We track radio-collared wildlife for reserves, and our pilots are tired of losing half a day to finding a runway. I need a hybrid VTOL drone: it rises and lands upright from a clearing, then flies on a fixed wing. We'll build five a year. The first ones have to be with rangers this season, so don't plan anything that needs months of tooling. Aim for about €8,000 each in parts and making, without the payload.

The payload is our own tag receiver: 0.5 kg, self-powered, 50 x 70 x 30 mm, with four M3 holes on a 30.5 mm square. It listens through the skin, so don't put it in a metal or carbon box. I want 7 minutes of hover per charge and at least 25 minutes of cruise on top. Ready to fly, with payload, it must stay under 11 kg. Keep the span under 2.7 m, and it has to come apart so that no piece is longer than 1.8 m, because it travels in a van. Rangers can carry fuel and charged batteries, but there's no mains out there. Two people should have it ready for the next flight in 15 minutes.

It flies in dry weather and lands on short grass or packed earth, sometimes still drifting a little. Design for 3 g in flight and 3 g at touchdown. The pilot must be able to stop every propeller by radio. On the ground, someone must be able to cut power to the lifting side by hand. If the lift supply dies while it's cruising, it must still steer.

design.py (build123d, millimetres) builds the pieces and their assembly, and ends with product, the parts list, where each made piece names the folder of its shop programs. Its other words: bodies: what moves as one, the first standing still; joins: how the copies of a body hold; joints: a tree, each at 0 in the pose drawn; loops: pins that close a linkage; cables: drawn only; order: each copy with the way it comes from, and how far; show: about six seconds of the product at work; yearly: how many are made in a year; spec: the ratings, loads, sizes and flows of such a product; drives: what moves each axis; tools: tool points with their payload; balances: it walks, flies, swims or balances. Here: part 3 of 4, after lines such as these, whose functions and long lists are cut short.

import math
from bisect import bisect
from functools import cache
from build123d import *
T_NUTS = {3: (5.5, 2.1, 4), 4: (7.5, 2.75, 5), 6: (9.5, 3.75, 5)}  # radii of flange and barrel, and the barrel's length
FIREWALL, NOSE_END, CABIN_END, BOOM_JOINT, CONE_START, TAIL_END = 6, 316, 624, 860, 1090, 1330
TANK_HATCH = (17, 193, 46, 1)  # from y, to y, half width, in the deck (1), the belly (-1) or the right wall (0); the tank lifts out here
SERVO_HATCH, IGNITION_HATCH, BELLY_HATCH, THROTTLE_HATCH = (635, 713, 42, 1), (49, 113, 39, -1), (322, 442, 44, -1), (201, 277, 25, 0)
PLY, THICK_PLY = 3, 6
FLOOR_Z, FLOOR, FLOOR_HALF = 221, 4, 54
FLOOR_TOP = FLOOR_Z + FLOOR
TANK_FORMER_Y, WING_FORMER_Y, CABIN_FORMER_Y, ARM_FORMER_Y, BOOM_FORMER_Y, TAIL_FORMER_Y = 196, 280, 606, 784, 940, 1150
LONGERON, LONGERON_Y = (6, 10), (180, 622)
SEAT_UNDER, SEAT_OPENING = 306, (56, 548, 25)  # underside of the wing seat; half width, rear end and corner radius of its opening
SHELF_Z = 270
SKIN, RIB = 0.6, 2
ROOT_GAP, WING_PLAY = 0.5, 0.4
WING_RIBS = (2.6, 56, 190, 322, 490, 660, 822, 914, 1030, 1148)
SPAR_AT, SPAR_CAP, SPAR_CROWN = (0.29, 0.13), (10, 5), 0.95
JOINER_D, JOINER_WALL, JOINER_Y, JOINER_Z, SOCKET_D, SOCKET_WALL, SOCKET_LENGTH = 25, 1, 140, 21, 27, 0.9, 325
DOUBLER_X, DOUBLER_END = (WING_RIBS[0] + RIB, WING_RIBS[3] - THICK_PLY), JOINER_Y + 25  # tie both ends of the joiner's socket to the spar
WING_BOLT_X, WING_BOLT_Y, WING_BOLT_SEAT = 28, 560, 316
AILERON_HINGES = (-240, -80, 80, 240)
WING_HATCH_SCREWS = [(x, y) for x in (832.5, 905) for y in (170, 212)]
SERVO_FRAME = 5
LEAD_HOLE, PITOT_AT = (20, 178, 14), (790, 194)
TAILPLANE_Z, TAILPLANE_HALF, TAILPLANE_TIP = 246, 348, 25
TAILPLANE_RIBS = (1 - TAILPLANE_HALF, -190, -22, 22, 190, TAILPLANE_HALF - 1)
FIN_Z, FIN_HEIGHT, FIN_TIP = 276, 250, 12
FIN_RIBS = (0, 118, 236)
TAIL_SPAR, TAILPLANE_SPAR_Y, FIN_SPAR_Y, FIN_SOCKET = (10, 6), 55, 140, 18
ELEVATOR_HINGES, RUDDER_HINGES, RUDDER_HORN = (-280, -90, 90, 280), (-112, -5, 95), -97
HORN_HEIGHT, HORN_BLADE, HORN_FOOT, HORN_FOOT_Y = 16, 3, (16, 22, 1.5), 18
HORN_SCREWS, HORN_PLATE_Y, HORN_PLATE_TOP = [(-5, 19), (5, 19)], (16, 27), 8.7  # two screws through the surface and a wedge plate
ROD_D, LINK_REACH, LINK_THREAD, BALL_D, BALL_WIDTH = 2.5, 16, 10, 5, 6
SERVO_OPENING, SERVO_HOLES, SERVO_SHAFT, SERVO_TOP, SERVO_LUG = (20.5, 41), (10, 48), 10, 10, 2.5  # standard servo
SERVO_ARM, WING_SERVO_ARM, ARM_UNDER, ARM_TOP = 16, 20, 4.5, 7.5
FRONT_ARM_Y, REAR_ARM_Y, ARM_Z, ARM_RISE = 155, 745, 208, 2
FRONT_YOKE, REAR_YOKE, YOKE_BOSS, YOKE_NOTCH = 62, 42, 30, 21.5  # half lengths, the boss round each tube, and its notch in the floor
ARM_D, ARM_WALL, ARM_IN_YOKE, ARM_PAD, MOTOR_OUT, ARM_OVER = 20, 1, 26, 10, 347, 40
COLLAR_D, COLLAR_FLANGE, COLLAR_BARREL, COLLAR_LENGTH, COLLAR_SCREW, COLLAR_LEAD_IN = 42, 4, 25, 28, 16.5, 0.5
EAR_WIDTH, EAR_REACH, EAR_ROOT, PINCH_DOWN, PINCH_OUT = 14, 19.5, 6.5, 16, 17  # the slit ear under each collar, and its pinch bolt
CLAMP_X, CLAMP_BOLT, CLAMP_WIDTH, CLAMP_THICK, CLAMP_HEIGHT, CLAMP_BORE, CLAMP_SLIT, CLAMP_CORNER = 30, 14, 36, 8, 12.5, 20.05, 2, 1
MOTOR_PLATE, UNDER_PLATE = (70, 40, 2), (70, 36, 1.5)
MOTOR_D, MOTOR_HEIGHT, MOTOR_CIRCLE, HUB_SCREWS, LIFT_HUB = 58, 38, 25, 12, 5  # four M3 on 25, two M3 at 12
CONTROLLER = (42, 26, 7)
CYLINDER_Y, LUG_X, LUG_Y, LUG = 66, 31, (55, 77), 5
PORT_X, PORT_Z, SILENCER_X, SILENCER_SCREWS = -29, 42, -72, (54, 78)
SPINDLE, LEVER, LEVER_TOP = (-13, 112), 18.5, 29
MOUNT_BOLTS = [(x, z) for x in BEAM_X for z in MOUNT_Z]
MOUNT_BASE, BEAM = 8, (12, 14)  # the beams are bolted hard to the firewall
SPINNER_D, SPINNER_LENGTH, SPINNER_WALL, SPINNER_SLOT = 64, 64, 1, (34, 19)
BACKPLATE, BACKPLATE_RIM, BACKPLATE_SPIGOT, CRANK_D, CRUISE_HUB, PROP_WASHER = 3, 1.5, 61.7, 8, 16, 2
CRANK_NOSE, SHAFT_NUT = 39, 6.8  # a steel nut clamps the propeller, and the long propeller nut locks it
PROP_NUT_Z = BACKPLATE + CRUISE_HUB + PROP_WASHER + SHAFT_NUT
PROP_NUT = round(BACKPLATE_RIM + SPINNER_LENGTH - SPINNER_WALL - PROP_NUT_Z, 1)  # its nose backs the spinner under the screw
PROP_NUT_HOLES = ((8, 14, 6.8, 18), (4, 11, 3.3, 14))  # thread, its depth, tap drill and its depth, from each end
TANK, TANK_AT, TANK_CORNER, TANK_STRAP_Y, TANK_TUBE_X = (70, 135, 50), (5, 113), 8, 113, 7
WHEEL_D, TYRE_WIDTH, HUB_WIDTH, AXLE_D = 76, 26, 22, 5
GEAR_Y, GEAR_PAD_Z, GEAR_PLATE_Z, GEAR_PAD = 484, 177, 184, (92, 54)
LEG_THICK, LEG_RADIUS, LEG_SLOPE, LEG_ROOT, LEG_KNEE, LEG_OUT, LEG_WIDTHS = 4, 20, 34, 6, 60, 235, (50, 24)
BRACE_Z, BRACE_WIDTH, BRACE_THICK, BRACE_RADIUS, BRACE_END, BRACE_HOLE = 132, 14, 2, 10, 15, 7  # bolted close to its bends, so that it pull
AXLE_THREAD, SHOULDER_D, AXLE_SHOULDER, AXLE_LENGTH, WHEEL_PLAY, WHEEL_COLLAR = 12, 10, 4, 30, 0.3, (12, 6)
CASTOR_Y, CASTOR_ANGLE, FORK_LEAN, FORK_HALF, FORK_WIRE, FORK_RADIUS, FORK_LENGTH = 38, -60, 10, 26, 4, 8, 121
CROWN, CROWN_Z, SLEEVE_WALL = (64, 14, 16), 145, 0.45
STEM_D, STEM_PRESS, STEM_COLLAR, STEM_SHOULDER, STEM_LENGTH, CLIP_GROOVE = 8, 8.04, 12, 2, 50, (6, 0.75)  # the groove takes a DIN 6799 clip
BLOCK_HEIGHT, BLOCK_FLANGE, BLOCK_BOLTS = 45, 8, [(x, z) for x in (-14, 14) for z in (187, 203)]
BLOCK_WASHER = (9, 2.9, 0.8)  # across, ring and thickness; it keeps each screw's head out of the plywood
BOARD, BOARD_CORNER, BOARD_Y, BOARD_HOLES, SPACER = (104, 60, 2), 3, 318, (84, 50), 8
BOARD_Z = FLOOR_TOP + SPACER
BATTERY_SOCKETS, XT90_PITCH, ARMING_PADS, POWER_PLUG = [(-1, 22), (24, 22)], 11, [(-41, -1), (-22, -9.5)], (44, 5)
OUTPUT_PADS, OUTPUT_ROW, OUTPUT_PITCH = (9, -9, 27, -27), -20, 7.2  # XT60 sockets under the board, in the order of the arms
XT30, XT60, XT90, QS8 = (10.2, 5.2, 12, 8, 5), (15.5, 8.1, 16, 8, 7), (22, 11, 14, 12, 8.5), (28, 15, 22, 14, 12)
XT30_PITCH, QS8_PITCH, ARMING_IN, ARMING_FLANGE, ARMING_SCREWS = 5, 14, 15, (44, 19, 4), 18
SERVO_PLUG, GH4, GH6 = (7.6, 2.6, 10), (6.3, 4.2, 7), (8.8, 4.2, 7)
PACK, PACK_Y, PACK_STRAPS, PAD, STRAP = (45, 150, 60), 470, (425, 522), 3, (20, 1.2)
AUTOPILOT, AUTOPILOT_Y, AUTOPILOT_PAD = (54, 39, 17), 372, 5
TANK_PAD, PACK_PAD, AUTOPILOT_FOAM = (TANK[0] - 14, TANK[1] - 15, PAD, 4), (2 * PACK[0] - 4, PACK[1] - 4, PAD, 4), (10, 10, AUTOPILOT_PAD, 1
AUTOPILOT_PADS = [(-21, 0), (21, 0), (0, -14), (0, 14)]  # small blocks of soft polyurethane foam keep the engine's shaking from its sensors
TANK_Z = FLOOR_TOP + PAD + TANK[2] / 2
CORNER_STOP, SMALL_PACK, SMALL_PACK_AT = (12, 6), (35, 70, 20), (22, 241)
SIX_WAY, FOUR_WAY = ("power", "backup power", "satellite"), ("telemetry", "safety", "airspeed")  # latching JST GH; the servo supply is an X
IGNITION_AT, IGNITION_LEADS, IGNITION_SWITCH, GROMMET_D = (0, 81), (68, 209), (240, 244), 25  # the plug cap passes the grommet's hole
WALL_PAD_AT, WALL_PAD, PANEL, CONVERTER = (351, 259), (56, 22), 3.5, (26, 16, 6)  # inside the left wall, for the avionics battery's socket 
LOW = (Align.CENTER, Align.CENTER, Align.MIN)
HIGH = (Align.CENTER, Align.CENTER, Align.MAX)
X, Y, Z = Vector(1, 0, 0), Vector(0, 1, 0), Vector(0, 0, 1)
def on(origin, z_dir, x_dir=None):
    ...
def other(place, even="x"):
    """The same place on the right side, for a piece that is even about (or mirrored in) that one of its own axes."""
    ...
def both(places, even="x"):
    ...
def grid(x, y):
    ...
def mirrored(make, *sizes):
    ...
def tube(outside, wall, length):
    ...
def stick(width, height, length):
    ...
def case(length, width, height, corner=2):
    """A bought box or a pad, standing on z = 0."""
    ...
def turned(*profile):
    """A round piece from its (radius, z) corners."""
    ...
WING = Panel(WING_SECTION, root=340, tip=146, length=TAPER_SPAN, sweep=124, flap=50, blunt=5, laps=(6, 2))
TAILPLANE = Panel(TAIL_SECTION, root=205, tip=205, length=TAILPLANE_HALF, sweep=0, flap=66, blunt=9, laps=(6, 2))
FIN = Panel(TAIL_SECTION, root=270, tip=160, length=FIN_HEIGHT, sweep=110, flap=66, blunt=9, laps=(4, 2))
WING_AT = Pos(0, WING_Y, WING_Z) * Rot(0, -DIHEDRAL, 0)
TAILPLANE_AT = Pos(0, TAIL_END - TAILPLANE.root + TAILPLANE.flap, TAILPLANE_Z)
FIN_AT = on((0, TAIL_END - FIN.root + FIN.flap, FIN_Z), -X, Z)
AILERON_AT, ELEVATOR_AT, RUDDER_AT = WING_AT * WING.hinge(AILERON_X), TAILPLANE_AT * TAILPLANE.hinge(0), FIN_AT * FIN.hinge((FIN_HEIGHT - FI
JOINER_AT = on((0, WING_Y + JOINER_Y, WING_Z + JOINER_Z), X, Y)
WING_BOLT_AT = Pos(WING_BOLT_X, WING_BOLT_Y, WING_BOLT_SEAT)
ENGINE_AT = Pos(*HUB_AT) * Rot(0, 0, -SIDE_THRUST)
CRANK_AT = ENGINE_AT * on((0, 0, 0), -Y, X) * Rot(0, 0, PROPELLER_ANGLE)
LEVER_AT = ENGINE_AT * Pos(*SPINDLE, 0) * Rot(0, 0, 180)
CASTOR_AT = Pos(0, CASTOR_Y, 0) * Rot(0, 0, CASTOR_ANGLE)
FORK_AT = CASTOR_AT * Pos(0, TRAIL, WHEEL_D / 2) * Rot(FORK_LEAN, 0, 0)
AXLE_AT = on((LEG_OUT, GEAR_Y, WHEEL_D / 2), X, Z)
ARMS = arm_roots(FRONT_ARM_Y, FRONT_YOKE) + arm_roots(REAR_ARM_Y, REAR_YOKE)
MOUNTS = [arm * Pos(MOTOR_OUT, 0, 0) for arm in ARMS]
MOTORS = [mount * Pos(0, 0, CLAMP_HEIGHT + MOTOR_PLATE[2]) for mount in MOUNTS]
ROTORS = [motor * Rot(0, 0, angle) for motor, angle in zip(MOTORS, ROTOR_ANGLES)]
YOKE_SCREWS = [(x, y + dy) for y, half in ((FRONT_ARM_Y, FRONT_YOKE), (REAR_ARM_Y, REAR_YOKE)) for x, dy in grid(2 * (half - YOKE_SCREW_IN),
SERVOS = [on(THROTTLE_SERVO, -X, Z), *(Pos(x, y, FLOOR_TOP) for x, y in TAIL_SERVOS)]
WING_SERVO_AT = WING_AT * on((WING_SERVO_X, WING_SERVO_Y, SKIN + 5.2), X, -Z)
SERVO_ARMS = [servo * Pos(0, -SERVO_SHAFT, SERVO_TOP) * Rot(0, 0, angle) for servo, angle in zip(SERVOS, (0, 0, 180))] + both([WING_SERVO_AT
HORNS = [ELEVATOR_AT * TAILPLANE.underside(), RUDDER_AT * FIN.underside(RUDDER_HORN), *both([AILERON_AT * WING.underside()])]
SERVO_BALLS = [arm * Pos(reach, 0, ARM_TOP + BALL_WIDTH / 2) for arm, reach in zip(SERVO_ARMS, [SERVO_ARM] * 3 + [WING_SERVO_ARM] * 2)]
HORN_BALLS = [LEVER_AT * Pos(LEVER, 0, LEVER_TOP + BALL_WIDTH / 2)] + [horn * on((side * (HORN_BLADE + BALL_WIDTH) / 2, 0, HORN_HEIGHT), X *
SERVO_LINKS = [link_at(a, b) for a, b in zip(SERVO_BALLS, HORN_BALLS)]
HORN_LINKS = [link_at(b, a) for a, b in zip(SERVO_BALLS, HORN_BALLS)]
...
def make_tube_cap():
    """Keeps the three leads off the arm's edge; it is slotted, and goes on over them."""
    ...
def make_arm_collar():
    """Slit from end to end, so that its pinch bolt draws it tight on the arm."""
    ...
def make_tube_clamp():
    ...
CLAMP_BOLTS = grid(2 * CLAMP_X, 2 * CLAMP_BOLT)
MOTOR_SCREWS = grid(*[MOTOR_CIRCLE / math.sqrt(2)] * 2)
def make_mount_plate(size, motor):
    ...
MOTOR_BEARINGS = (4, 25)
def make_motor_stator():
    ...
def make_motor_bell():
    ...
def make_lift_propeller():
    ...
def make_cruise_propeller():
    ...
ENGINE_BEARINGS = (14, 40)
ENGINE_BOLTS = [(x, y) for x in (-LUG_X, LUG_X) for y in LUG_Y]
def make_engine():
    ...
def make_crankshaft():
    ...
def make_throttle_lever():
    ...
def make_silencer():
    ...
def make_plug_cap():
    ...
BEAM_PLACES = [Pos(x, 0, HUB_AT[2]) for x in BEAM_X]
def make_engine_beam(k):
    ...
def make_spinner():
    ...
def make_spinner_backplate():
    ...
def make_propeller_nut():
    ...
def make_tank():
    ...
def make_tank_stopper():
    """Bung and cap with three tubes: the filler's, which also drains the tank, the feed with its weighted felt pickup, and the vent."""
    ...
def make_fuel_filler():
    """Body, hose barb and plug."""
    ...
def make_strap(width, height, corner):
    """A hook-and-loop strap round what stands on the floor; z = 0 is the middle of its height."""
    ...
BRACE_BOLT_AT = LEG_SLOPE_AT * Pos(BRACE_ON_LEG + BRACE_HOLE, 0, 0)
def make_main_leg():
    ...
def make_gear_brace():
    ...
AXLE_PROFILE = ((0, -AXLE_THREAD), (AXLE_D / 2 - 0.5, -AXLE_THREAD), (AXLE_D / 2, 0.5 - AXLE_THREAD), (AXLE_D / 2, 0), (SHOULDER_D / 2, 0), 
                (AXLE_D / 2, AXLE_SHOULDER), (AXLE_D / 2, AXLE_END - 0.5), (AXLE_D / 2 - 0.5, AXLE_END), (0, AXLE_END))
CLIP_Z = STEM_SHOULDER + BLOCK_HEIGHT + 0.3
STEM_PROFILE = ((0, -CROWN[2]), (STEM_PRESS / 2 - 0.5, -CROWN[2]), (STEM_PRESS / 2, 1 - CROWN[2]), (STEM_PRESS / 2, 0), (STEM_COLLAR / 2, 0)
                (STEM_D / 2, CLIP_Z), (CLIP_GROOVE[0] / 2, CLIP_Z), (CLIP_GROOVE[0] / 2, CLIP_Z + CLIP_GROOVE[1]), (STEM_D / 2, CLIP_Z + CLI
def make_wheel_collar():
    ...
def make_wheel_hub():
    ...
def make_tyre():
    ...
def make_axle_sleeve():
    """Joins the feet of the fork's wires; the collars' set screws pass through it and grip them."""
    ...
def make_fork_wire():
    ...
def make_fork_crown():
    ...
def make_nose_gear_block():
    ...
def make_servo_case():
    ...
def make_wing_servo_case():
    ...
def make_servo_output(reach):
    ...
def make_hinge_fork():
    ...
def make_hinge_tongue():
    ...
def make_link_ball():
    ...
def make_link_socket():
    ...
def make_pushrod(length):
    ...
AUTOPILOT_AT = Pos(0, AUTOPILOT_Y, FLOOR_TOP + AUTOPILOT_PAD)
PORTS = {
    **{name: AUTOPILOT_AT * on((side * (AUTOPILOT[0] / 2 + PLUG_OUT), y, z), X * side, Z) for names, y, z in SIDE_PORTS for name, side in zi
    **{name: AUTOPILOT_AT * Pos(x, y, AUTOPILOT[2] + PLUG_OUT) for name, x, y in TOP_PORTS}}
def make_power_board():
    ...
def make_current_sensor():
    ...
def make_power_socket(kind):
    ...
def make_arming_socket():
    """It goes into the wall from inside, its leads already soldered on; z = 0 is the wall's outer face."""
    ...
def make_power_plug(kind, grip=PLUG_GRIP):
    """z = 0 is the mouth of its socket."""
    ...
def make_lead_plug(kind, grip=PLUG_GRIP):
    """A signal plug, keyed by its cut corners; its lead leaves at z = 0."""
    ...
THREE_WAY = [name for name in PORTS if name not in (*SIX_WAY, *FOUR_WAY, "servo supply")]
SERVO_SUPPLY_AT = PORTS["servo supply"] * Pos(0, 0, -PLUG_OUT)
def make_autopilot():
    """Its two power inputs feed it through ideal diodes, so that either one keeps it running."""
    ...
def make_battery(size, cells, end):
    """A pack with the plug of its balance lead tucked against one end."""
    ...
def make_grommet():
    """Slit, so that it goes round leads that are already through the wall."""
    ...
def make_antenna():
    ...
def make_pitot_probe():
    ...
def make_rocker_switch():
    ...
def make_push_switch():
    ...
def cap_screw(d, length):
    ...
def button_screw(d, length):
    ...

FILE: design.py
def tapping_screw(length):
    return turned((0, -length), (0.2, -length), (1.1, 1.8 - length), (1.1, 0), (2.1, 0), (2.1, 1.1), (1.4, 1.8), (0, 1.8))


def set_screw(length):
    return turned((0, -length), (1.15, -length), (1.5, 0.35 - length), (1.5, 0), (0, 0))


@cache
def nut(d, lock=True):
    flats, high, total = {2: (4, 1.6, 1.6), 2.5: (5, 2, 2), 3: (5.5, 2.4, 4), 4: (7, 3.2, 5), 5: (8, 4.7, 6.2), 8: (13, SHAFT_NUT, SHAFT_NUT)}[d]
    with BuildPart() as piece:
        with BuildSketch():
            RegularPolygon(flats / 2, 6, major_radius=False)
        extrude(amount=high)
        if lock:
            Cylinder(flats * 0.45, total, align=LOW)
        Hole(d / 2, total)
    return piece.part


@cache
def standoff():
    with BuildPart() as piece:
        with BuildSketch():
            RegularPolygon(2.75, 6, major_radius=False)
        extrude(amount=SPACER)
        Cylinder(1.5, SPACER, align=HIGH)
        with Locations((0, 0, SPACER)):
            Hole(1.5, 6)
    return piece.part


def t_nut(d):
    """Its flange lies on z = 0 and its barrel points down."""
    flange, barrel, long = T_NUTS[d]
    return turned((d / 2, -long), (barrel, -long), (barrel, 0), (flange, 0), (flange, 1), (d / 2, 1))


def insert():
    return turned((1.5, -6), (2, -6), (2, 0), (1.5, 0))


@cache
def e_clip():
    with BuildPart() as piece:
        with BuildSketch():
            Circle(6)
            Circle(CLIP_GROOVE[0] / 2, mode=Mode.SUBTRACT)
            with Locations((4, 0)):
                Rectangle(8, 5.2, mode=Mode.SUBTRACT)
        extrude(amount=0.7)
    return piece.part


# ---- Assembly

def down(x, y, z):
    return on((x, y, z), -Z)


def per(places, *local):
    return [place * each for place in places for each in local]


def pair(place, even):
    return both([place], even)


def corners_round(centre, wide, long):
    return [Pos(*centre, FLOOR_TOP) * Pos(x, y, 0) * Rot(0, 0, turn) for (x, y), turn in zip(grid(wide + 0.4, long + 0.4), (180, 90, 270, 0))]


HINGES = [
    *per([ELEVATOR_AT], *[Pos(x, 0, 0) for x in ELEVATOR_HINGES]), *per([RUDDER_AT], *[Pos(x, 0, 0) for x in RUDDER_HINGES]),
    *both(per([AILERON_AT], *[Pos(x, 0, 0) for x in AILERON_HINGES]))]
WHEELS = [*pair(AXLE_AT * Pos(0, 0, AXLE_SHOULDER + WHEEL_PLAY + HUB_WIDTH / 2), "y"), FORK_AT * on((0, 0, 0), X)]
WHEEL_COLLARS = pair(AXLE_AT * Pos(0, 0, AXLE_SHOULDER + HUB_WIDTH + 2 * WHEEL_PLAY), "y")
CROWN_AT = CASTOR_AT * Pos(0, 0, CROWN_Z + CROWN[2] / 2)
STEM_AT = CASTOR_AT * Pos(0, 0, CROWN_Z + CROWN[2])
FORK_COLLARS = [FORK_AT * on((side * (HUB_WIDTH / 2 + WHEEL_PLAY), 0, 0), X * side, -Z) for side in (1, -1)]
TANK_PLACE = Pos(*TANK_AT, TANK_Z)
SPINNER_AT = CRANK_AT * on((0, 0, BACKPLATE_RIM + SPINNER_LENGTH), -Z, X)
CAP_AT = ENGINE_AT * Pos(0, CYLINDER_Y, 0) * Rot(0, 0, 20)
UNDER_MOUNT = -CLAMP_HEIGHT - UNDER_PLATE[2]
BOARD_TOP = BOARD_Z + BOARD[2]
PITOT_PLACE = other(WING_AT * Pos(*PITOT_AT, 0))
IGNITION_BOX, RADIO, RADIOS_AT = (66, 40, 20), (28, 44, 13), [(-18, 576), (18, 576)]
AUTOPILOT_TOP = AUTOPILOT_AT.position.Z + AUTOPILOT[2]
AIRSPEED, AIRSPEED_AT = (16, 12, 6), (-18, AUTOPILOT_Y + 12)
ARM_SOCKETS = [on((x, BOARD_Y + OUTPUT_ROW, BOARD_Z), -Z, (-x, 0, 0)) for x in OUTPUT_PADS]
ON_WALL_PAD = WALL_PAD_PLACE * on((0, 0, -PANEL), -Z, X)  # its x runs aft, and its y down
SMALL_SOCKET_AT, CONVERTER_AT = ON_WALL_PAD * on((-20, 1, XT30[1] / 2), -Y, -X), ON_WALL_PAD * Pos(10, 1, 0)
SMALL_PLUGS = [SMALL_SOCKET_AT * Pos(0, 0, XT30[2]), SERVO_SUPPLY_AT]
SATELLITE_AT = Pos(0, ARM_FORMER_Y - 21, SHELF_Z + PLY)

if __name__ == "__main__":
    assembly = Compound(children=[
        Pos(0, 0, FLOOR_Z) * make_floor(),  # Floor-1
        *[on((x, LONGERON_Y[0], z), Z, Y) * stick(*LONGERON, LONGERON_Y[1] - LONGERON_Y[0]) for x, z in LONGERONS_AT],  # Longeron
        Location() * make_firewall(),  # Firewall-1
        Location() * make_tank_former(),  # Tank former-1
        SERVOS[0] * make_servo_plate(),  # Servo plate-1
        Location() * make_wing_former(),  # Wing former-1
        Location() * make_gear_former(GEAR_FORMERS_Y[0]),  # Front gear former-1
        Location() * make_gear_former(GEAR_FORMERS_Y[1]),  # Rear gear former-1
        Location() * make_cabin_former(),  # Cabin former-1
        Location() * make_arm_former(),  # Arm former-1
        Location() * make_boom_former(),  # Boom former-1
        Location() * make_tail_former(),  # Tail former-1
        Pos(0, GEAR_Y, GEAR_PLATE_Z) * make_gear_plate(),  # Gear plate-1
        Pos(0, 0, SEAT_UNDER - THICK_PLY) * make_wing_bolt_plate(),  # Wing bolt plate-1
        Pos(0, ARM_FORMER_Y, SHELF_Z) * make_shelf(),  # Shelf-1
        Location() * make_nose_shell(),  # Nose shell-1
        Location() * make_cuff(),  # Left cuff-1
        Location() * mirrored(make_cuff),  # Right cuff-1
        Location() * make_cabin_shell(),  # Cabin shell-1
        Location() * make_front_boom_shell(),  # Front boom shell-1
        Location() * make_rear_boom_shell(),  # Rear boom shell-1
        Location() * make_tail_cone(),  # Tail cone-1
        Location() * make_hatch(TANK_HATCH),  # Tank hatch-1
        Location() * make_hatch(SERVO_HATCH),  # Servo bay hatch-1
        Location() * make_hatch(IGNITION_HATCH),  # Ignition hatch-1
        Location() * make_hatch(BELLY_HATCH),  # Belly hatch-1
        Location() * make_hatch(THROTTLE_HATCH),  # Throttle hatch-1
        *[place * tapping_screw(6.5) for place in HATCH_SCREWS],  # Short tapping screw
        *[Pos(x, y, FLOOR_TOP) * t_nut(3) for x, y in PAYLOAD_NUTS],  # Payload T-nut

        WING_AT * make_upper_wing_skin(),  # Left upper wing skin-1
        WING_AT * make_lower_wing_skin(),  # Left lower wing skin-1
        other(WING_AT) * mirrored(make_upper_wing_skin),  # Right upper wing skin-1
        other(WING_AT) * mirrored(make_lower_wing_skin, True),  # Right lower wing skin-1
        *[place * make_root_rib() for place in (WING_AT, other(WING_AT) * Pos(-2 * ROOT_GAP - RIB, 0, 0))],  # Root rib
        *[place * make_wing_tongue() for place in (WING_AT, other(WING_AT) * Pos(-2 * ROOT_GAP - RIB, 0, 0))],  # Wing tongue
        *[place * make_wing_rib(0) for place in (WING_AT, other(WING_AT) * Pos(-2 * WING_RIBS[0] - RIB, 0, 0))],  # Wing rib A
        *[place * make_wing_rib(1) for place in (WING_AT, other(WING_AT) * Pos(-2 * WING_RIBS[1] - RIB, 0, 0))],  # Wing rib B
        *[place * make_wing_rib(2) for place in (WING_AT, other(WING_AT) * Pos(-2 * WING_RIBS[2] - RIB, 0, 0))],  # Wing rib C
        *[place * make_wing_rib(3) for place in (WING_AT, other(WING_AT) * Pos(-2 * WING_RIBS[3] - RIB, 0, 0))],  # Wing rib D
        *[place * make_wing_rib(4) for place in (WING_AT, other(WING_AT) * Pos(-2 * WING_RIBS[4] - RIB, 0, 0))],  # Wing rib E
        *[place * make_wing_rib(5) for place in (WING_AT, other(WING_AT) * Pos(-2 * WING_RIBS[5] - RIB, 0, 0))],  # Wing rib F
        *[place * make_wing_rib(6) for place in (WING_AT, other(WING_AT) * Pos(-2 * WING_RIBS[6] - RIB, 0, 0))],  # Wing rib G
        *[place * make_wing_rib(7) for place in (WING_AT, other(WING_AT) * Pos(-2 * WING_RIBS[7] - RIB, 0, 0))],  # Wing rib H
        *[place * make_wing_rib(8) for place in (WING_AT, other(WING_AT) * Pos(-2 * WING_RIBS[8] - RIB, 0, 0))],  # Wing rib J
        *[place * make_wing_rib(9) for place in (WING_AT, other(WING_AT) * Pos(-2 * WING_RIBS[9] - RIB, 0, 0))],  # Wing rib K
        *[place * make_socket_doubler(DOUBLER_X[0]) for place in (WING_AT, other(WING_AT) * Pos(-2 * DOUBLER_X[0] - THICK_PLY, 0, 0))],  # Inner socket doubler
        *[place * make_socket_doubler(DOUBLER_X[1]) for place in (WING_AT, other(WING_AT) * Pos(-2 * DOUBLER_X[1] - THICK_PLY, 0, 0))],  # Outer socket doubler
        *[place * make_leading_edge(WING, WING_NOSE[1]) for place in pair(WING_AT * WING.nose_at(WING_NOSE[0]), "x")],  # Wing leading edge
        *[place * stick(*SPAR_CAP, CAP_LENGTH) for place in both([WING_AT * LOWER_CAP_AT, WING_AT * UPPER_CAP_AT], "y")],  # Spar cap
        *[place * make_shear_web() for place in pair(WING_AT * WEB_AT, "y")],  # Shear web
        *[place * make_wing_rear_spar() for place in pair(AILERON_AT, "z")],  # Wing rear spar
        *[place * make_trailing_edge() for place in pair(AILERON_AT, "z")],  # Trailing edge
        *[place * make_aileron() for place in pair(AILERON_AT, "x")],  # Aileron
        WING_AT * make_wing_tip(),  # Left wing tip-1
        other(WING_AT) * mirrored(make_wing_tip),  # Right wing tip-1
        WING_AT * make_wing_bolt_block(),  # Left bolt block-1
        other(WING_AT) * mirrored(make_wing_bolt_block),  # Right bolt block-1
        *[place * make_servo_frame() for place in (WING_AT * Pos(0, 0, SKIN), other(WING_AT * Pos(0, 0, SKIN + SERVO_FRAME), "z"))],  # Servo frame
        WING_AT * make_wing_hatch(),  # Left wing hatch-1
        other(WING_AT) * mirrored(make_wing_hatch),  # Right wing hatch-1
        *[place * tapping_screw(6.5) for place in both([WING_AT * down(x, y, SKIN - WING_HATCH_THICK) for x, y in WING_HATCH_SCREWS])],  # Short tapping screw
        *[place * tapping_screw(6.5) for place in both([WING_AT * Pos(x, y, SKIN + 6.2) for x, y in WING_SERVO_SCREWS])],  # Short tapping screw
        *[place * tube(SOCKET_D, SOCKET_WALL, SOCKET_LENGTH) for place in pair(JOINER_AT * Pos(0, 0, ROOT_GAP), "x")],  # Joiner socket
        *[place * turned((0, 0), (SOCKET_D / 2, 0), (SOCKET_D / 2, RIB), (0, RIB)) for place in pair(JOINER_AT * Pos(0, 0, ROOT_GAP + SOCKET_LENGTH), "x")],  # Socket cap
        JOINER_AT * Pos(0, 0, -SOCKET_LENGTH) * tube(JOINER_D, JOINER_WALL, 2 * SOCKET_LENGTH),  # Wing joiner-1
        *[place * cap_screw(6, 20) for place in pair(WING_BOLT_AT, "x")],  # Wing bolt
        *[down(x, WING_BOLT_Y, SEAT_UNDER - THICK_PLY) * t_nut(6) for x in (WING_BOLT_X, -WING_BOLT_X)],  # Wing T-nut
        PITOT_PLACE * make_pitot_probe(),  # Pitot probe-1

        TAILPLANE_AT * make_tail_skin(TAILPLANE, TAILPLANE_SKIN, True),  # Upper tailplane skin-1
        TAILPLANE_AT * make_tail_skin(TAILPLANE, TAILPLANE_SKIN, False),  # Lower tailplane skin-1
        *[TAILPLANE_AT * Pos(x - RIB / 2, 0, 0) * make_tail_rib(TAILPLANE, 0, TAILPLANE_SPAR_Y) for x in TAILPLANE_RIBS],  # Tailplane rib

        TAILPLANE_AT * Pos(-TAILPLANE_HALF, TAILPLANE_SPAR_Y, 0) * stick(*TAIL_SPAR, 2 * TAILPLANE_HALF),  # Tailplane spar-1
        TAILPLANE_AT * TAILPLANE.nose_at(TAILPLANE_NOSE[0]) * make_leading_edge(TAILPLANE, TAILPLANE_NOSE[1]),  # Tailplane leading edge-1
        ELEVATOR_AT * make_tailplane_rear_spar(),  # Tailplane rear spar-1
        *[place * make_tailplane_tip() for place in pair(TAILPLANE_AT, "z")],  # Tailplane tip
        ELEVATOR_AT * make_elevator(),  # Elevator-1
        FIN_AT * make_tail_skin(FIN, FIN_SKIN, True),  # Right fin skin-1
        FIN_AT * make_tail_skin(FIN, FIN_SKIN, False),  # Left fin skin-1
        FIN_AT * make_tail_rib(FIN, FIN_RIBS[0], FIN_SPAR_Y),  # Fin rib A-1
        FIN_AT * make_tail_rib(FIN, FIN_RIBS[1], FIN_SPAR_Y),  # Fin rib B-1
        FIN_AT * make_tail_rib(FIN, FIN_RIBS[2], FIN_SPAR_Y),  # Fin rib C-1
        FIN_AT * Pos(-FIN_SOCKET, FIN_SPAR_Y, 0) * stick(*TAIL_SPAR, FIN_SOCKET + FIN_HEIGHT - FIN_TIP),  # Fin spar-1
        FIN_AT * FIN.nose_at(FIN_NOSE[0]) * make_leading_edge(FIN, FIN_NOSE[1]),  # Fin leading edge-1
        RUDDER_AT * make_fin_post(),  # Fin post-1
        FIN_AT * make_fin_tip(),  # Fin tip-1
        RUDDER_AT * make_rudder(),  # Rudder-1
        *[place * make_hinge_fork() for place in HINGES],  # Hinge fork
        *[place * make_hinge_tongue() for place in HINGES],  # Hinge tongue
        *[place * make_horn() for place in HORNS],  # Horn
        *[place * make_horn_plate(TAILPLANE) for place in HORNS[:2]],  # Tail horn plate
        *[place * make_horn_plate(WING) for place in HORNS[2:]],  # Aileron horn plate

        *[place * make_servo_case() for place in SERVOS],  # Servo
        *[place * make_servo_output(SERVO_ARM) for place in SERVO_ARMS[:3]],  # Servo output
        *[place * tapping_screw(13) for place in per(SERVOS, *[Pos(x, y, SERVO_LUG) for x, y in grid(*SERVO_HOLES)])],  # Long tapping screw
        *[place * make_servo_rail() for place in per(SERVOS[1:], *[Pos(0, side * SERVO_HOLES[1] / 2, -FLOOR - THICK_PLY) for side in (-1, 1)])],  # Servo rail
        *[place * make_wing_servo_case() for place in pair(WING_SERVO_AT, "x")],  # Wing servo
        *[place * make_servo_output(WING_SERVO_ARM) for place in SERVO_ARMS[3:]],  # Wing servo output
        *[place * make_link_ball() for place in SERVO_BALLS + HORN_BALLS],  # Link ball
        *[place * make_link_socket() for place in SERVO_LINKS + HORN_LINKS],  # Link socket
        *[place * Pos(0, 0, BALL_WIDTH / 2) * cap_screw(2, 10) for place in SERVO_BALLS + HORN_BALLS[:1]],  # Link screw, thread lock
        *[place * Pos(0, 0, BALL_WIDTH / 2) * cap_screw(2, 12) for place in HORN_BALLS[1:]],  # Horn screw, thread lock
        *[place * down(0, 0, -BALL_WIDTH / 2 - HORN_BLADE) * nut(2, False) for place in HORN_BALLS[1:]],  # Link nut
        *[place * cap_screw(2, 12) for place in per(HORNS, *[Pos(x, y, HORN_FOOT[2]) for x, y in HORN_SCREWS])],  # Horn screw, thread lock
        *[place * nut(2, False) for place in per(HORNS, *[down(x, y, -HORN_PLATE_TOP) for x, y in HORN_SCREWS])],  # Link nut
        *[place * nut(ROD_D, False) for place in per(SERVO_LINKS + HORN_LINKS, on((LINK_REACH, 0, 0), X, Y))],  # Jam nut
        RODS[0] * make_pushrod(ROD_LENGTHS[0]),  # Throttle pushrod-1
        RODS[1] * make_pushrod(ROD_LENGTHS[1]),  # Elevator pushrod-1
        RODS[2] * make_pushrod(ROD_LENGTHS[2]),  # Rudder pushrod-1
        *[place * make_pushrod(ROD_LENGTHS[3]) for place in RODS[3:]],  # Aileron pushrod

        Pos(0, FRONT_ARM_Y, ARM_Z) * make_yoke(FRONT_YOKE),  # Front yoke-1
        Pos(0, REAR_ARM_Y, ARM_Z) * Rot(0, 0, 180) * make_yoke(REAR_YOKE),  # Rear yoke-1
        *[Pos(x, y, FLOOR_Z) * insert() for x, y in YOKE_SCREWS],  # Insert
        *[place * insert() for place in per(ARMS, *[on((0, y, 0), X) for y in (-COLLAR_SCREW, COLLAR_SCREW)])],  # Insert
        *[Pos(x, y, FLOOR_TOP) * button_screw(3, 10) for x, y in YOKE_SCREWS],  # Yoke screw, thread lock
        *[place * tube(ARM_D, ARM_WALL, ARM_LENGTH) for place in per(ARMS, on((-ARM_IN_YOKE, 0, 0), X, Z))],  # Arm tube
        *[place * make_tube_cap() for place in per(MOUNTS, on((ARM_OVER, 0, 0), X, Z))],  # Tube cap
        *[place * make_arm_collar() for place in per(ARMS, on((ARM_PAD, 0, 0), X, Z))],  # Arm collar
        *[place * cap_screw(3, 20) for place in per(ARMS, *[on((ARM_PAD + COLLAR_FLANGE, y, 0), X) for y in (-COLLAR_SCREW, COLLAR_SCREW)])],  # Collar screw, thread lock
        *[place * cap_screw(3, 20) for place in per(ARMS, on((ARM_PAD + PINCH_OUT, EAR_WIDTH / 2, -PINCH_DOWN), Y))],  # Pinch bolt
        *[place * nut(3) for place in per(ARMS, on((ARM_PAD + PINCH_OUT, -EAR_WIDTH / 2, -PINCH_DOWN), -Y))],  # Lock nut M3
        *[place * make_tube_clamp() for place in per(MOUNTS, Pos(-CLAMP_X, 0, 0), Pos(CLAMP_X, 0, 0))],  # Tube clamp
        *[place * make_mount_plate(MOTOR_PLATE, True) for place in per(MOUNTS, Pos(0, 0, CLAMP_HEIGHT))],  # Motor plate
        *[place * make_mount_plate(UNDER_PLATE, False) for place in per(MOUNTS, Pos(0, 0, UNDER_MOUNT))],  # Under plate
        *[place * cap_screw(3, 35) for place in per(MOTORS, *[Pos(x, y, 0) for x, y in CLAMP_BOLTS])],  # Clamp bolt
        *[place * nut(3) for place in per(MOUNTS, *[down(x, y, UNDER_MOUNT) for x, y in CLAMP_BOLTS])],  # Lock nut M3
        *[place * button_screw(3, 6) for place in per(MOUNTS, *[down(x, y, CLAMP_HEIGHT) for x, y in MOTOR_SCREWS])],  # Motor screw, thread lock
        *[place * make_motor_stator() for place in MOTORS],  # Lift motor stator
        *[place * turned((3, 0), (6.5, 0), (6.5, 5), (3, 5)) for place in per(MOTORS, *[Pos(0, 0, z) for z in MOTOR_BEARINGS])],  # Lift motor bearing
        *[place * make_motor_bell() for place in ROTORS],  # Lift motor rotor
        *[ROTORS[k] * Pos(0, 0, MOTOR_HEIGHT) * make_lift_propeller() for k in (0, 3)],  # Lift propeller CCW
        *[ROTORS[k] * Pos(0, 0, MOTOR_HEIGHT) * mirrored(make_lift_propeller) for k in (1, 2)],  # Lift propeller CW
        *[place * button_screw(3, 10) for place in per(ROTORS, *[Pos(x, 0, MOTOR_HEIGHT + LIFT_HUB) for x in (-HUB_SCREWS / 2, HUB_SCREWS / 2)])],  # Hub screw, thread lock
        *[place * case(*CONTROLLER) for place in per(MOUNTS, Pos(0, 0, UNDER_MOUNT - CONTROLLER[2]))],  # Speed controller

        BEAM_PLACES[0] * make_engine_beam(0),  # Left engine beam-1
        BEAM_PLACES[1] * make_engine_beam(1),  # Right engine beam-1
        *[on((x, -MOUNT_BASE, z), -Y) * cap_screw(4, 20) for x, z in MOUNT_BOLTS],  # Mount screw, thread lock
        *[on((x, FIREWALL, z), Y) * t_nut(4) for x, z in MOUNT_BOLTS],  # T-nut M4
        ENGINE_AT * make_engine(),  # Engine-1
        *[ENGINE_AT * on((0, y, 0), Y) * turned((6, 0), (12, 0), (12, 6), (6, 6)) for y in ENGINE_BEARINGS],  # Crank bearing
        CRANK_AT * make_crankshaft(),  # Crankshaft-1
        LEVER_AT * make_throttle_lever(),  # Throttle lever-1
        CAP_AT * make_plug_cap(),  # Spark plug cap-1
        ENGINE_AT * make_silencer(),  # Silencer-1
        *[ENGINE_AT * on((SILENCER_X, y, PORT_Z), -X) * cap_screw(4, 50) for y in SILENCER_SCREWS],  # Silencer screw, thread lock
        *[ENGINE_AT * down(x, y, -BEAM[1]) * cap_screw(4, 25) for x, y in ENGINE_BOLTS],  # Engine bolt
        *[ENGINE_AT * Pos(x, y, LUG) * nut(4) for x, y in ENGINE_BOLTS],  # Lock nut M4
        CRANK_AT * make_spinner_backplate(),  # Spinner backplate-1
        CRANK_AT * Pos(0, 0, BACKPLATE) * make_cruise_propeller(),  # Cruise propeller-1
        CRANK_AT * Pos(0, 0, BACKPLATE + CRUISE_HUB) * tube(24, 7.8, PROP_WASHER),  # Propeller washer-1
        CRANK_AT * Pos(0, 0, PROP_NUT_Z - SHAFT_NUT) * nut(CRANK_D, False),  # Shaft nut, thread lock-1
        CRANK_AT * Pos(0, 0, PROP_NUT_Z) * make_propeller_nut(),  # Propeller nut-1
        SPINNER_AT * make_spinner(),  # Spinner-1
        SPINNER_AT * down(0, 0, 0) * button_screw(4, 10),  # Spinner screw, thread lock-1
        Pos(*TANK_AT, FLOOR_TOP) * case(*TANK_PAD),  # Tank pad-1
        TANK_PLACE * make_tank(),  # Fuel tank-1
        TANK_PLACE * make_tank_stopper(),  # Tank stopper-1
        Pos(TANK_AT[0], TANK_STRAP_Y, FLOOR_Z + (FLOOR + PAD + TANK[2]) / 2) * make_strap(TANK[0], FLOOR + PAD + TANK[2], TANK_CORNER),  # Tank strap-1
        FILLER_AT * make_fuel_filler(),  # Fuel filler-1

        *[place * make_main_leg() for place in pair(Pos(0, GEAR_Y, 0), "y")],  # Main leg
        *[down(x, y, GEAR_PAD_Z - LEG_THICK) * cap_screw(4, 20) for x, y in GEAR_BOLTS],  # Mount screw, thread lock
        *[Pos(x, y, GEAR_PLATE_Z + THICK_PLY) * t_nut(4) for x, y in GEAR_BOLTS],  # T-nut M4
        Pos(0, GEAR_Y, 0) * make_gear_brace(),  # Gear brace-1
        *[place * button_screw(3, 12) for place in pair(Pos(0, GEAR_Y, 0) * BRACE_BOLT_AT, "y")],  # Button screw M3x12
        *[place * nut(3) for place in pair(Pos(0, GEAR_Y, 0) * BRACE_BOLT_AT * down(0, 0, -LEG_THICK - BRACE_THICK), "y")],  # Lock nut M3
        *[place * turned(*AXLE_PROFILE) for place in pair(AXLE_AT, "y")],  # Axle
        *[place * nut(5) for place in pair(AXLE_AT * down(0, 0, -LEG_THICK), "y")],  # Lock nut M5
        *[place * make_wheel_hub() for place in WHEELS],  # Wheel hub
        *[place * make_tyre() for place in WHEELS],  # Tyre
        *[place * make_wheel_collar() for place in WHEEL_COLLARS + FORK_COLLARS],  # Wheel collar
        *[place * set_screw(4) for place in per(WHEEL_COLLARS, on((AXLE_D / 2 + 4, 0, WHEEL_COLLAR[1] / 2), X))],  # Set screw, thread lock
        Location() * make_nose_gear_block(),  # Nose gear block-1
        *[on((x, 0, z), -Y) * tube(*BLOCK_WASHER) for x, z in BLOCK_BOLTS],  # Firewall washer
        *[on((x, -BLOCK_WASHER[2], z), -Y) * button_screw(3, 20) for x, z in BLOCK_BOLTS],  # Button screw M3x20
        *[on((x, FIREWALL + BLOCK_FLANGE, z), Y) * nut(3) for x, z in BLOCK_BOLTS],  # Lock nut M3
        STEM_AT * turned(*STEM_PROFILE),  # Castor stem-1
        STEM_AT * Pos(0, 0, CLIP_Z) * e_clip(),  # Stem clip-1
        CROWN_AT * make_fork_crown(),  # Fork crown-1
        *[place * make_fork_wire() for place in per([FORK_AT], Location(), Rot(0, 0, 180))],  # Fork wire
        *[CROWN_AT * on((side * (FORK_HALF + FORK_WIRE / 2 + 4), 0, 0), X * side) * set_screw(4) for side in (1, -1)],  # Set screw, thread lock
        FORK_AT * on((0, 0, 0), X, -Z) * make_axle_sleeve(),  # Axle sleeve-1
        *[place * set_screw(4) for place in per(FORK_COLLARS, on((FORK_WIRE / 2 + 4, 0, WHEEL_COLLAR[1] / 2), X))],  # Set screw, thread lock

        Pos(0, BOARD_Y, BOARD_Z) * make_power_board(),  # Power board-1
        *[Pos(x, y, FLOOR_TOP) * standoff() for x, y in BOARD_SCREWS],  # Board standoff
        *[Pos(x, y, BOARD_TOP) * cap_screw(3, 6) for x, y in BOARD_SCREWS],  # Board screw, thread lock
        *[down(x, y, FLOOR_Z) * nut(3) for x, y in BOARD_SCREWS],  # Lock nut M3
        *[Pos(x, BOARD_Y + y, BOARD_TOP) * make_power_socket(XT90) for x, y in BATTERY_SOCKETS],  # Battery socket
        *[Pos(x, BOARD_Y + y, BOARD_TOP + XT90[2]) * make_power_plug(XT90) for x, y in BATTERY_SOCKETS],  # Battery plug
        *[place * make_power_socket(XT60) for place in ARM_SOCKETS],  # Arm socket
        *[place * Pos(0, 0, XT60[2]) * make_power_plug(XT60) for place in ARM_SOCKETS],  # Arm plug
        Pos(ARMING_PADS[0][0], BOARD_Y + ARMING_PADS[0][1], BOARD_TOP) * make_current_sensor(),  # Current sensor-1
        Pos(0, PACK_Y, FLOOR_TOP) * case(*PACK_PAD),  # Battery pad-1
        *[place * make_corner_stop() for place in corners_round((0, PACK_Y), 2 * PACK[0], PACK[1]) + corners_round(TANK_AT, TANK[0] - 3.5, TANK[1]) + corners_round(SMALL_PACK_AT, *SMALL_PACK[:2])],  # Corner stop
        *[Pos(x, PACK_Y, FLOOR_TOP + PAD) * make_battery(PACK, 6, -1) for x in (-PACK[0] / 2, PACK[0] / 2)],  # Lift battery
        *[Pos(0, y, FLOOR_Z + (FLOOR + PAD + PACK[2]) / 2) * make_strap(2 * PACK[0], FLOOR + PAD + PACK[2], 0.5) for y in PACK_STRAPS],  # Battery strap
        ARMING_SOCKET_AT * make_arming_socket(),  # Arming socket-1
        *[place * button_screw(3, 10) for place in ARMING_SCREWS_AT],  # Socket screw, thread lock
        ARMING_SOCKET_AT * Pos(0, 0, QS8[2] - ARMING_IN) * make_power_plug(QS8),  # Arming plug-1
        SAFETY_SWITCH_AT * make_push_switch(),  # Safety switch-1
        *[Pos(x, AUTOPILOT_Y + y, FLOOR_TOP) * case(*AUTOPILOT_FOAM) for x, y in AUTOPILOT_PADS],  # Autopilot pad
        AUTOPILOT_AT * make_autopilot(),  # Autopilot-1
        *[PORTS[name] * make_lead_plug(SERVO_PLUG) for name in THREE_WAY],  # Lead plug
        *[PORTS[name] * make_lead_plug(GH4) for name in FOUR_WAY],  # Four-way plug
        *[PORTS[name] * make_lead_plug(GH6) for name in SIX_WAY],  # Six-way plug
        Pos(*AIRSPEED_AT, AUTOPILOT_TOP) * case(*AIRSPEED),  # Airspeed sensor-1
        Pos(*RADIOS_AT[0], FLOOR_TOP) * case(*RADIO),  # Radio receiver-1
        Pos(*RADIOS_AT[1], FLOOR_TOP) * case(*RADIO),  # Telemetry radio-1
        ANTENNA_AT * make_antenna(),  # Telemetry antenna-1
        SATELLITE_AT * turned((0, 0), (19, 0), (19, 9), (16, 12), (0, 12)),  # Satellite receiver-1
        Pos(*SMALL_PACK_AT, FLOOR_TOP) * make_battery(SMALL_PACK, 2, 1),  # Avionics battery-1
        Pos(*SMALL_PACK_AT, FLOOR_Z + (FLOOR + SMALL_PACK[2]) / 2) * make_strap(SMALL_PACK[0], FLOOR + SMALL_PACK[2], 0.5),  # Small strap-1
        SMALL_SOCKET_AT * make_power_socket(XT30),  # Avionics socket-1
        *[place * make_power_plug(XT30) for place in SMALL_PLUGS],  # Avionics plug
        CONVERTER_AT * case(*CONVERTER),  # Backup converter-1
        Pos(*IGNITION_AT, FLOOR_Z - IGNITION_BOX[2]) * case(*IGNITION_BOX),  # Ignition module-1
        IGNITION_SWITCH_AT * make_rocker_switch(),  # Ignition switch-1
        SERVO_SWITCH_AT * make_rocker_switch(),  # Servo switch-1
        GROMMET_AT * make_grommet(),  # Grommet-1
    ])


# ---- Product

def n(name, *numbers):
    return [f"{name}-{k}" for k in numbers or (1,)]


def run(name, first, count):
    return n(name, *range(first, first + count))


def ones(*names):
    return [f"{name}-1" for name in names]


def xyz(vector):
    return [round(v, 4) + 0 for v in vector]


def way(place, local):
    """One of a place's own directions, in the product."""
    return (place * Pos(local)).position - place.position


def put(copies, source, travel=60):
    return {"put": copies if isinstance(copies, list) else [copies], "from": xyz(Vector(source).normalized()), "travel": travel}


def group(name, *steps):
    return {"group": name, "steps": list(steps)}


def first(*copies):
    return {"put": list(copies)}


def joined(how, piece, *others):
    return [[piece, each, how] for each in others]


def made(material, finish, *names):
    return {name: {"folder": name.lower().replace(" ", "_"), "material": material, **({"finish": finish} if finish else {})} for name in names}


def bought(what, finish, material, grams, threads=(), **more):
    return {"bought": what, "finish": finish, "material": material, "grams": grams, **({"threads": list(threads)} if threads else {}), **more}


def thread(d, start, end, male=False):
    return {"male": male, "d": d, "pitch": {2: 0.4, 2.5: 0.45, 3: 0.5, 4: 0.7, 5: 0.8, 6: 1, 8: 1.25}[d], "from": xyz(start), "to": xyz(end)}


DARK_BLUE, WING_BLUE, TAIL_BLUE, BLACK, BLACK_METAL, CAST = "#17299c paint", "#1c7cf4 paint", "#3c74d8 paint", "black plastic", "#1b1b1e paint", "#8f9094 paint"
ALUMINIUM, GEAR_ALLOY = "aluminium 6061-T6", "aluminium 7075-T6"
RIB_NAMES, DOUBLER_NAMES = [f"Wing rib {letter}" for letter in "ABCDEFGHJK"], ["Inner socket doubler", "Outer socket doubler"]
MOTOR = "brushless outrunner motor 5015 420 KV 22.2 V 45 A 1000 W"
ENGINE = "two-stroke petrol aero motor 20 cc 1800 W with carburettor and Hall speed sensor"
SERVO, WING_SERVO = "standard servo 6.6 V 1.1 N m with potentiometer, metal gears and arm", "thin wing servo 6.6 V 1.0 N m with potentiometer, metal gears and arm"

pieces = {
    **made("PA12", DARK_BLUE, "Nose shell", "Left cuff", "Right cuff", "Cabin shell", "Front boom shell", "Rear boom shell", "Tail cone", "Tank hatch", "Servo bay hatch",
           "Ignition hatch", "Belly hatch", "Throttle hatch"),
    **made("PA12", WING_BLUE, "Left wing tip", "Right wing tip", "Left wing hatch", "Right wing hatch"),
    **made("PA12", TAIL_BLUE, "Tailplane tip", "Fin tip"),
    **made("PA12", "#e6e2d6 plastic", "Servo frame", "Nose gear block", "Left bolt block", "Right bolt block"),
    **made("PA12", BLACK, "Front yoke", "Rear yoke", "Horn", "Tail horn plate", "Aileron horn plate", "Tube cap"),
    **made("plywood", "#e2dbc0 paint", "Firewall"),
    **made("plywood", "#0c1648 paint", "Root rib"),
    **made("plywood", None, "Floor", "Tank former", "Wing former", "Front gear former", "Rear gear former", "Cabin former", "Arm former", "Boom former", "Tail former", "Gear plate",
           "Wing bolt plate", "Shelf", "Corner stop", "Servo plate", *RIB_NAMES, *DOUBLER_NAMES, "Shear web", "Servo rail", "Socket cap", "Tailplane rib", "Fin rib A", "Fin rib B", "Fin rib C"),
    **made("plywood", WING_BLUE, "Left upper wing skin", "Left lower wing skin", "Right upper wing skin", "Right lower wing skin"),
    **made("plywood", TAIL_BLUE, "Upper tailplane skin", "Lower tailplane skin"),
    **made("plywood", "#2444ac paint", "Left fin skin", "Right fin skin"),
    **made("spruce", None, "Longeron", "Spar cap", "Tailplane spar", "Fin spar"),
    **made("spruce", WING_BLUE, "Wing rear spar"),
    **made("spruce", TAIL_BLUE, "Tailplane rear spar", "Fin post"),
    **made("cedar", None, "Wing leading edge", "Tailplane leading edge", "Fin leading edge"),
    **made("cedar", WING_BLUE, "Trailing edge", "Aileron"),
    **made("cedar", "#2444ac paint", "Elevator", "Rudder"),
    **made("phenolic laminate", "#6b4526 plastic", "Joiner socket"),
    **made(ALUMINIUM, "aluminium", "Wing joiner", "Wing tongue", "Under plate", "Spinner backplate", "Propeller nut", "Fork crown"),
    **made(ALUMINIUM, "#1b1b1e anodised", "Arm tube", "Arm collar", "Tube clamp", "Motor plate"),
    **made(GEAR_ALLOY, "#1b1b1e anodised", "Main leg", "Gear brace"),
    **made(ALUMINIUM, "#e6e2d6 paint", "Left engine beam", "Right engine beam"),
    **made("aluminium 5052-H32", "polished aluminium", "Spinner"),
    **made("stainless steel 303", "stainless steel", "Axle", "Castor stem", "Wheel collar"),
    **made("stainless steel 304", "stainless steel", "Throttle pushrod", "Elevator pushrod", "Rudder pushrod", "Aileron pushrod"),
    **made("spring steel", "blackened steel", "Fork wire"),
    **made("brass C260", "brass", "Axle sleeve"),
    **made("foam", "dark grey plastic", "Tank pad", "Battery pad", "Autopilot pad"),
    **made("FR4", "green plastic", "Power board"),

    "Lift motor stator": bought(MOTOR, BLACK_METAL, ALUMINIUM, 108, [thread(3, (x, y, 0), (x, y, 5)) for x, y in MOTOR_SCREWS]),
    "Lift motor bearing": bought(MOTOR, "steel", "bearing steel 100Cr6", 2.7),
    "Lift motor rotor": bought(MOTOR, BLACK_METAL, ALUMINIUM, 72, [thread(3, (x, 0, MOTOR_HEIGHT), (x, 0, MOTOR_HEIGHT - 6)) for x in (-HUB_SCREWS / 2, HUB_SCREWS / 2)]),
    "Lift propeller CCW": bought("carbon propeller 16 x 5.4 CCW", "#202024 plastic", "carbon fibre", 26),
    "Lift propeller CW": bought("carbon propeller 16 x 5.4 CW", "#202024 plastic", "carbon fibre", 26),
    "Speed controller": bought("opto brushless speed controller 6S 70 A", "#e4ddca plastic", "PVC", 38),
    "Engine": bought(ENGINE, CAST, "aluminium A380", 440, [thread(4, (PORT_X, y, PORT_Z), (PORT_X + 9, y, PORT_Z)) for y in SILENCER_SCREWS]),
    "Crank bearing": bought(ENGINE, "steel", "bearing steel 100Cr6", 11),
    "Crankshaft": bought(ENGINE, "steel", "alloy steel 42CrMo4", 160, [thread(8, (0, 0, CRANK_NOSE), (0, 0, 16), True)]),
    "Throttle lever": bought(ENGINE, "brass", "brass C360", 5, [thread(2, (LEVER, 0, LEVER_TOP), (LEVER, 0, LEVER_TOP - 3))]),
    "Spark plug cap": bought(ENGINE, "steel", "stainless steel 304", 25),
    "Silencer": bought("box silencer for 20 cc engine", "#a4a5aa paint", ALUMINIUM, 55),
    "Cruise propeller": bought("glass-nylon propeller 14 x 12", "#7d828e plastic", "PA6-GF30", 56),
    "Propeller washer": bought("plain washer ISO 7093 M8", "zinc steel", "mild steel S235", 6),
    "Firewall washer": bought("plain washer ISO 7093 M3", "zinc steel", "mild steel S235", 0.35),
    "Fuel tank": bought("fuel tank 420 ml with three-tube stopper and weighted felt pickup", "#e9e6dc plastic", "HDPE", 42),
    "Tank stopper": bought("fuel tank 420 ml with three-tube stopper and weighted felt pickup", "brass", "rubber NBR", 22),
    "Fuel filler": bought("fuel filler with plug, for petrol", "aluminium", ALUMINIUM, 3),
    "Tank strap": bought("hook-and-loop strap 20 x 300", BLACK, "fabric", 4, flexible=True),
    "Battery strap": bought("hook-and-loop strap 20 x 400", BLACK, "fabric", 6, flexible=True),
    "Small strap": bought("hook-and-loop strap 20 x 150", BLACK, "fabric", 2, flexible=True),
    "Lead plug": bought("keyed servo connector, 3 ways, 3 A", "white plastic", "PA6", 0.5),
    "Four-way plug": bought("JST GH connector, 4 ways, 1 A", "white plastic", "PA6", 0.2),
    "Six-way plug": bought("JST GH connector, 6 ways, 1 A", "white plastic", "PA6", 0.3),
    "Ignition module": bought("electronic ignition 6.6 V 0.6 A with optical kill relay", "aluminium", ALUMINIUM, 105),
    "Servo": bought(SERVO, BLACK, "PA6-GF30", 46),
    "Servo output": bought(SERVO, BLACK_METAL, ALUMINIUM, 6, [thread(2, (SERVO_ARM, 0, ARM_TOP), (SERVO_ARM, 0, ARM_UNDER))]),
    "Wing servo": bought(WING_SERVO, BLACK_METAL, ALUMINIUM, 25),
    "Wing servo output": bought(WING_SERVO, BLACK_METAL, ALUMINIUM, 4, [thread(2, (WING_SERVO_ARM, 0, ARM_TOP), (WING_SERVO_ARM, 0, ARM_UNDER))]),
    "Link ball": bought("ball link M2.5, bore 2", "brass", "brass C360", 0.5),
    "Link socket": bought("ball link M2.5, bore 2", BLACK, "PA6", 0.4, [thread(ROD_D, (LINK_REACH, 0, 0), (LINK_REACH - LINK_THREAD, 0, 0))]),
    "Hinge fork": bought("pin hinge 3 x 24", "white plastic", "PA6", 0.1),
    "Hinge tongue": bought("pin hinge 3 x 24", "white plastic", "PA6", 0.1),
    "Wheel hub": bought("model wheel 76 x 26, bore 5", "#4a4c4e plastic", "PA6", 12),
    "Tyre": bought("model wheel 76 x 26, bore 5", "black rubber", "rubber", 32),
    "Lift battery": bought("LiPo battery 6S 22.2 V 6 Ah 25C with balance lead", "#2b2f38 plastic", "PVC", 882),
    "Avionics battery": bought("LiFe battery 2S 6.6 V 1.8 Ah with balance lead", "#d8d8d2 plastic", "PVC", 95),
    "Battery socket": bought("XT90 connector, male, 90 A", "yellow plastic", "PA6", 7),
    "Battery plug": bought("XT90 connector, female, 90 A", "yellow plastic", "PA6", 8),
    "Arm socket": bought("XT60 connector, female, 60 A", "yellow plastic", "PA6", 3.5),
    "Arm plug": bought("XT60 connector, male, 60 A", "yellow plastic", "PA6", 3.5),
    "Avionics socket": bought("XT30 connector, male, 30 A", "yellow plastic", "PA6", 1),
    "Avionics plug": bought("XT30 connector, female, 30 A", "yellow plastic", "PA6", 1),
    "Backup converter": bought("DC-DC converter 6.6 V to 5 V 2 A with fuse", BLACK, "PVC", 5),
    "Arming socket": bought("QS8 anti-spark arming switch, panel socket, 110 A, 180 A peak", BLACK, "PA6", 22,
                            [thread(3, (x, 0, -PANEL), (x, 0, -PANEL - ARMING_FLANGE[2])) for x in (-ARMING_SCREWS, ARMING_SCREWS)]),
    "Arming plug": bought("QS8 anti-spark arming plug, 110 A, 180 A peak", "red plastic", "PA6", 20),
    "Current sensor": bought("Hall current transducer 200 A 5 V, with aperture", "#2a56a8 plastic", "PA6", 9),
    "Autopilot": bought("autopilot 5 V 2.5 W with gyroscope, accelerometer, barometer, buzzer, two power inputs and servo rail", "#33363b plastic", "PC", 39),
    "Airspeed sensor": bought("differential pressure airspeed sensor 5 V", BLACK, "PC", 4),
    "Pitot probe": bought("pitot probe 5 mm", "aluminium", ALUMINIUM, 5),
    "Radio receiver": bought("radio control receiver 2.4 GHz 5 V with internal antennas", BLACK, "PC", 14),
    "Telemetry radio": bought("telemetry radio 433 MHz 5 V", BLACK, "PC", 18),
    "Telemetry antenna": bought("stub antenna 433 MHz on SMA bulkhead lead", BLACK, "TPE", 8),
    "Satellite receiver": bought("GNSS receiver with compass 5 V", BLACK, "PC", 22),
    "Grommet": bought("split rubber grommet 25 x 12", "black rubber", "rubber NBR", 4),
    "Ignition switch": {"bought": "SWITCH rocker"},
    "Servo switch": {"bought": "SWITCH rocker"},
    "Board standoff": bought("hexagon standoff M3 x 8, male and female", "brass", "brass C360", 1.7, [thread(3, (0, 0, 0), (0, 0, -SPACER), True), thread(3, (0, 0, SPACER), (0, 0, SPACER - 6))]),
    "Safety switch": bought("safety push button switch 5 V", "red plastic", "PC", 3),
    "Wing bolt": bought("nylon cap screw M6 x 20", "#1c7cf4 plastic", "PA6", 1, [thread(6, (0, 0, 0), (0, 0, -20), True)]),
    "Wing T-nut": bought("T-nut M6 x 5", "zinc steel", "mild steel S235", 3, [thread(6, (0, 0, 1), (0, 0, -5))]),

    "Payload T-nut": bought("T-nut M3 x 4", "zinc steel", "mild steel S235", 0.9, [thread(3, (0, 0, 1), (0, 0, -4))]),
    "T-nut M4": bought("T-nut M4 x 5", "zinc steel", "mild steel S235", 1.7, [thread(4, (0, 0, 1), (0, 0, -5))]),
    **{name: {"bought": what} for name, what in {
        "Short tapping screw": "TAPPING 2.2x6.5", "Long tapping screw": "TAPPING 2.2x13", "Link nut": "ISO4032 M2", "Jam nut": "ISO4032 M2.5",
        "Link screw, thread lock": "ISO4762 M2x10", "Horn screw, thread lock": "ISO4762 M2x12", "Board screw, thread lock": "ISO4762 M3x6", "Yoke screw, thread lock": "ISO7380 M3x10",
        "Insert": "INSERT M3x6", "Button screw M3x12": "ISO7380 M3x12", "Button screw M3x20": "ISO7380 M3x20", "Motor screw, thread lock": "ISO7380 M3x6",
        "Mount screw, thread lock": "ISO4762 M4x20", "Silencer screw, thread lock": "ISO4762 M4x50", "Engine bolt": "ISO4762 M4x25",
        "Lock nut M4": "ISO10511 M4", "Lock nut M5": "ISO7040 M5", "Set screw, thread lock": "ISO4026 M3x4", "Stem clip": "DIN6799 6", "Shaft nut, thread lock": "ISO4032 M8"}.items()},
    "Spinner screw, thread lock": {"bought": "ISO7380 M4x10", "finish": "stainless steel"},
    **{name: {"bought": what, "finish": "blackened steel"} for name, what in {
        "Collar screw, thread lock": "ISO4762 M3x20", "Pinch bolt": "ISO4762 M3x20", "Clamp bolt": "ISO4762 M3x35", "Hub screw, thread lock": "ISO7380 M3x10",
        "Socket screw, thread lock": "ISO7380 M3x10", "Lock nut M3": "ISO10511 M3"}.items()},
}
pieces["Propeller nut"]["threads"] = [thread(8, (0, 0, 0), (0, 0, PROP_NUT_HOLES[0][1])), thread(4, (0, 0, PROP_NUT), (0, 0, PROP_NUT - PROP_NUT_HOLES[1][1]))]

# What moves
ROTOR_NAMES = ["front left rotor", "front right rotor", "rear left rotor", "rear right rotor"]
PROPELLERS = ["Lift propeller CCW-1", "Lift propeller CW-1", "Lift propeller CW-2", "Lift propeller CCW-2"]  # so the arms' rise adds to each rotor's yawing torque
ON_CRANK = ones("Spinner backplate", "Cruise propeller", "Propeller washer", "Shaft nut, thread lock", "Propeller nut", "Spinner", "Spinner screw, thread lock")
WHEEL_NAMES = ["left wheel", "right wheel", "nose wheel"]
CONTROLS = ["throttle", "elevator", "rudder", "left aileron", "right aileron"]
SERVO_CASES, OUTPUTS = run("Servo", 1, 3) + run("Wing servo", 1, 2), run("Servo output", 1, 3) + run("Wing servo output", 1, 2)
PUSHRODS = ones("Throttle pushrod", "Elevator pushrod", "Rudder pushrod") + run("Aileron pushrod", 1, 2)
SURFACES = ones("Throttle lever", "Elevator", "Rudder") + run("Aileron", 1, 2)
SURFACE_HINGES = [(), range(1, 5), range(5, 8), range(8, 12), range(12, 16)]
SURFACE_AXES = [(LEVER_AT, Z), (ELEVATOR_AT, X), (RUDDER_AT, X), (AILERON_AT, X), (other(AILERON_AT), X)]
SURFACE_RANGES = [[-37.5, 37.5], [-21, 21], [-36, 36], [-27, 33], [-27, 33]]  # the ailerons go 20 mm down and 25 mm up
SERVO_RANGES = [[-47.5, 41.5], [-27, 27], [-48, 48], [-29, 36], [-36, 29]]
LINK_SCREWS, SET_SCREWS = run("Link screw, thread lock", 1, 6) + run("Horn screw, thread lock", 1, 4), run("Set screw, thread lock", 1, 6)
HORN_FIXINGS = [(plate, run("Horn screw, thread lock", 5 + 2 * k, 2), run("Link nut", 5 + 2 * k, 2)) for k, plate in enumerate(n("Tail horn plate", 1, 2) + n("Aileron horn plate", 1, 2))]
SIGNAL_PLUGS = dict(zip((*THREE_WAY, *FOUR_WAY, *SIX_WAY), run("Lead plug", 1, len(THREE_WAY)) + run("Four-way plug", 1, len(FOUR_WAY)) + run("Six-way plug", 1, len(SIX_WAY))))

bodies, joints, loops, drives = {"frame": []}, [], [], []


def hinge(name, parent, place, axis, copies, **more):
    bodies[name] = copies
    joints.append({"name": name, "type": "hinge", "on": parent, "moves": name, "at": xyz(place.position), "axis": xyz(way(place, axis)), **more})


for k, name in enumerate(ROTOR_NAMES):
    hinge(name, "frame", ROTORS[k], Z, [f"Lift motor rotor-{k + 1}", PROPELLERS[k], *run("Hub screw, thread lock", 2 * k + 1, 2)])
    drives.append({"joint": name, "by": [f"Lift motor stator-{k + 1}", f"Lift motor rotor-{k + 1}"], "rated": 0.7, "peak": 1.05, "speed": 48000})
hinge("propeller", "frame", CRANK_AT, Z, ["Crankshaft-1", *ON_CRANK])
drives.append({"joint": "propeller", "by": ones("Engine", "Crankshaft"), "rated": 1.5, "peak": 1.9, "speed": 54000})
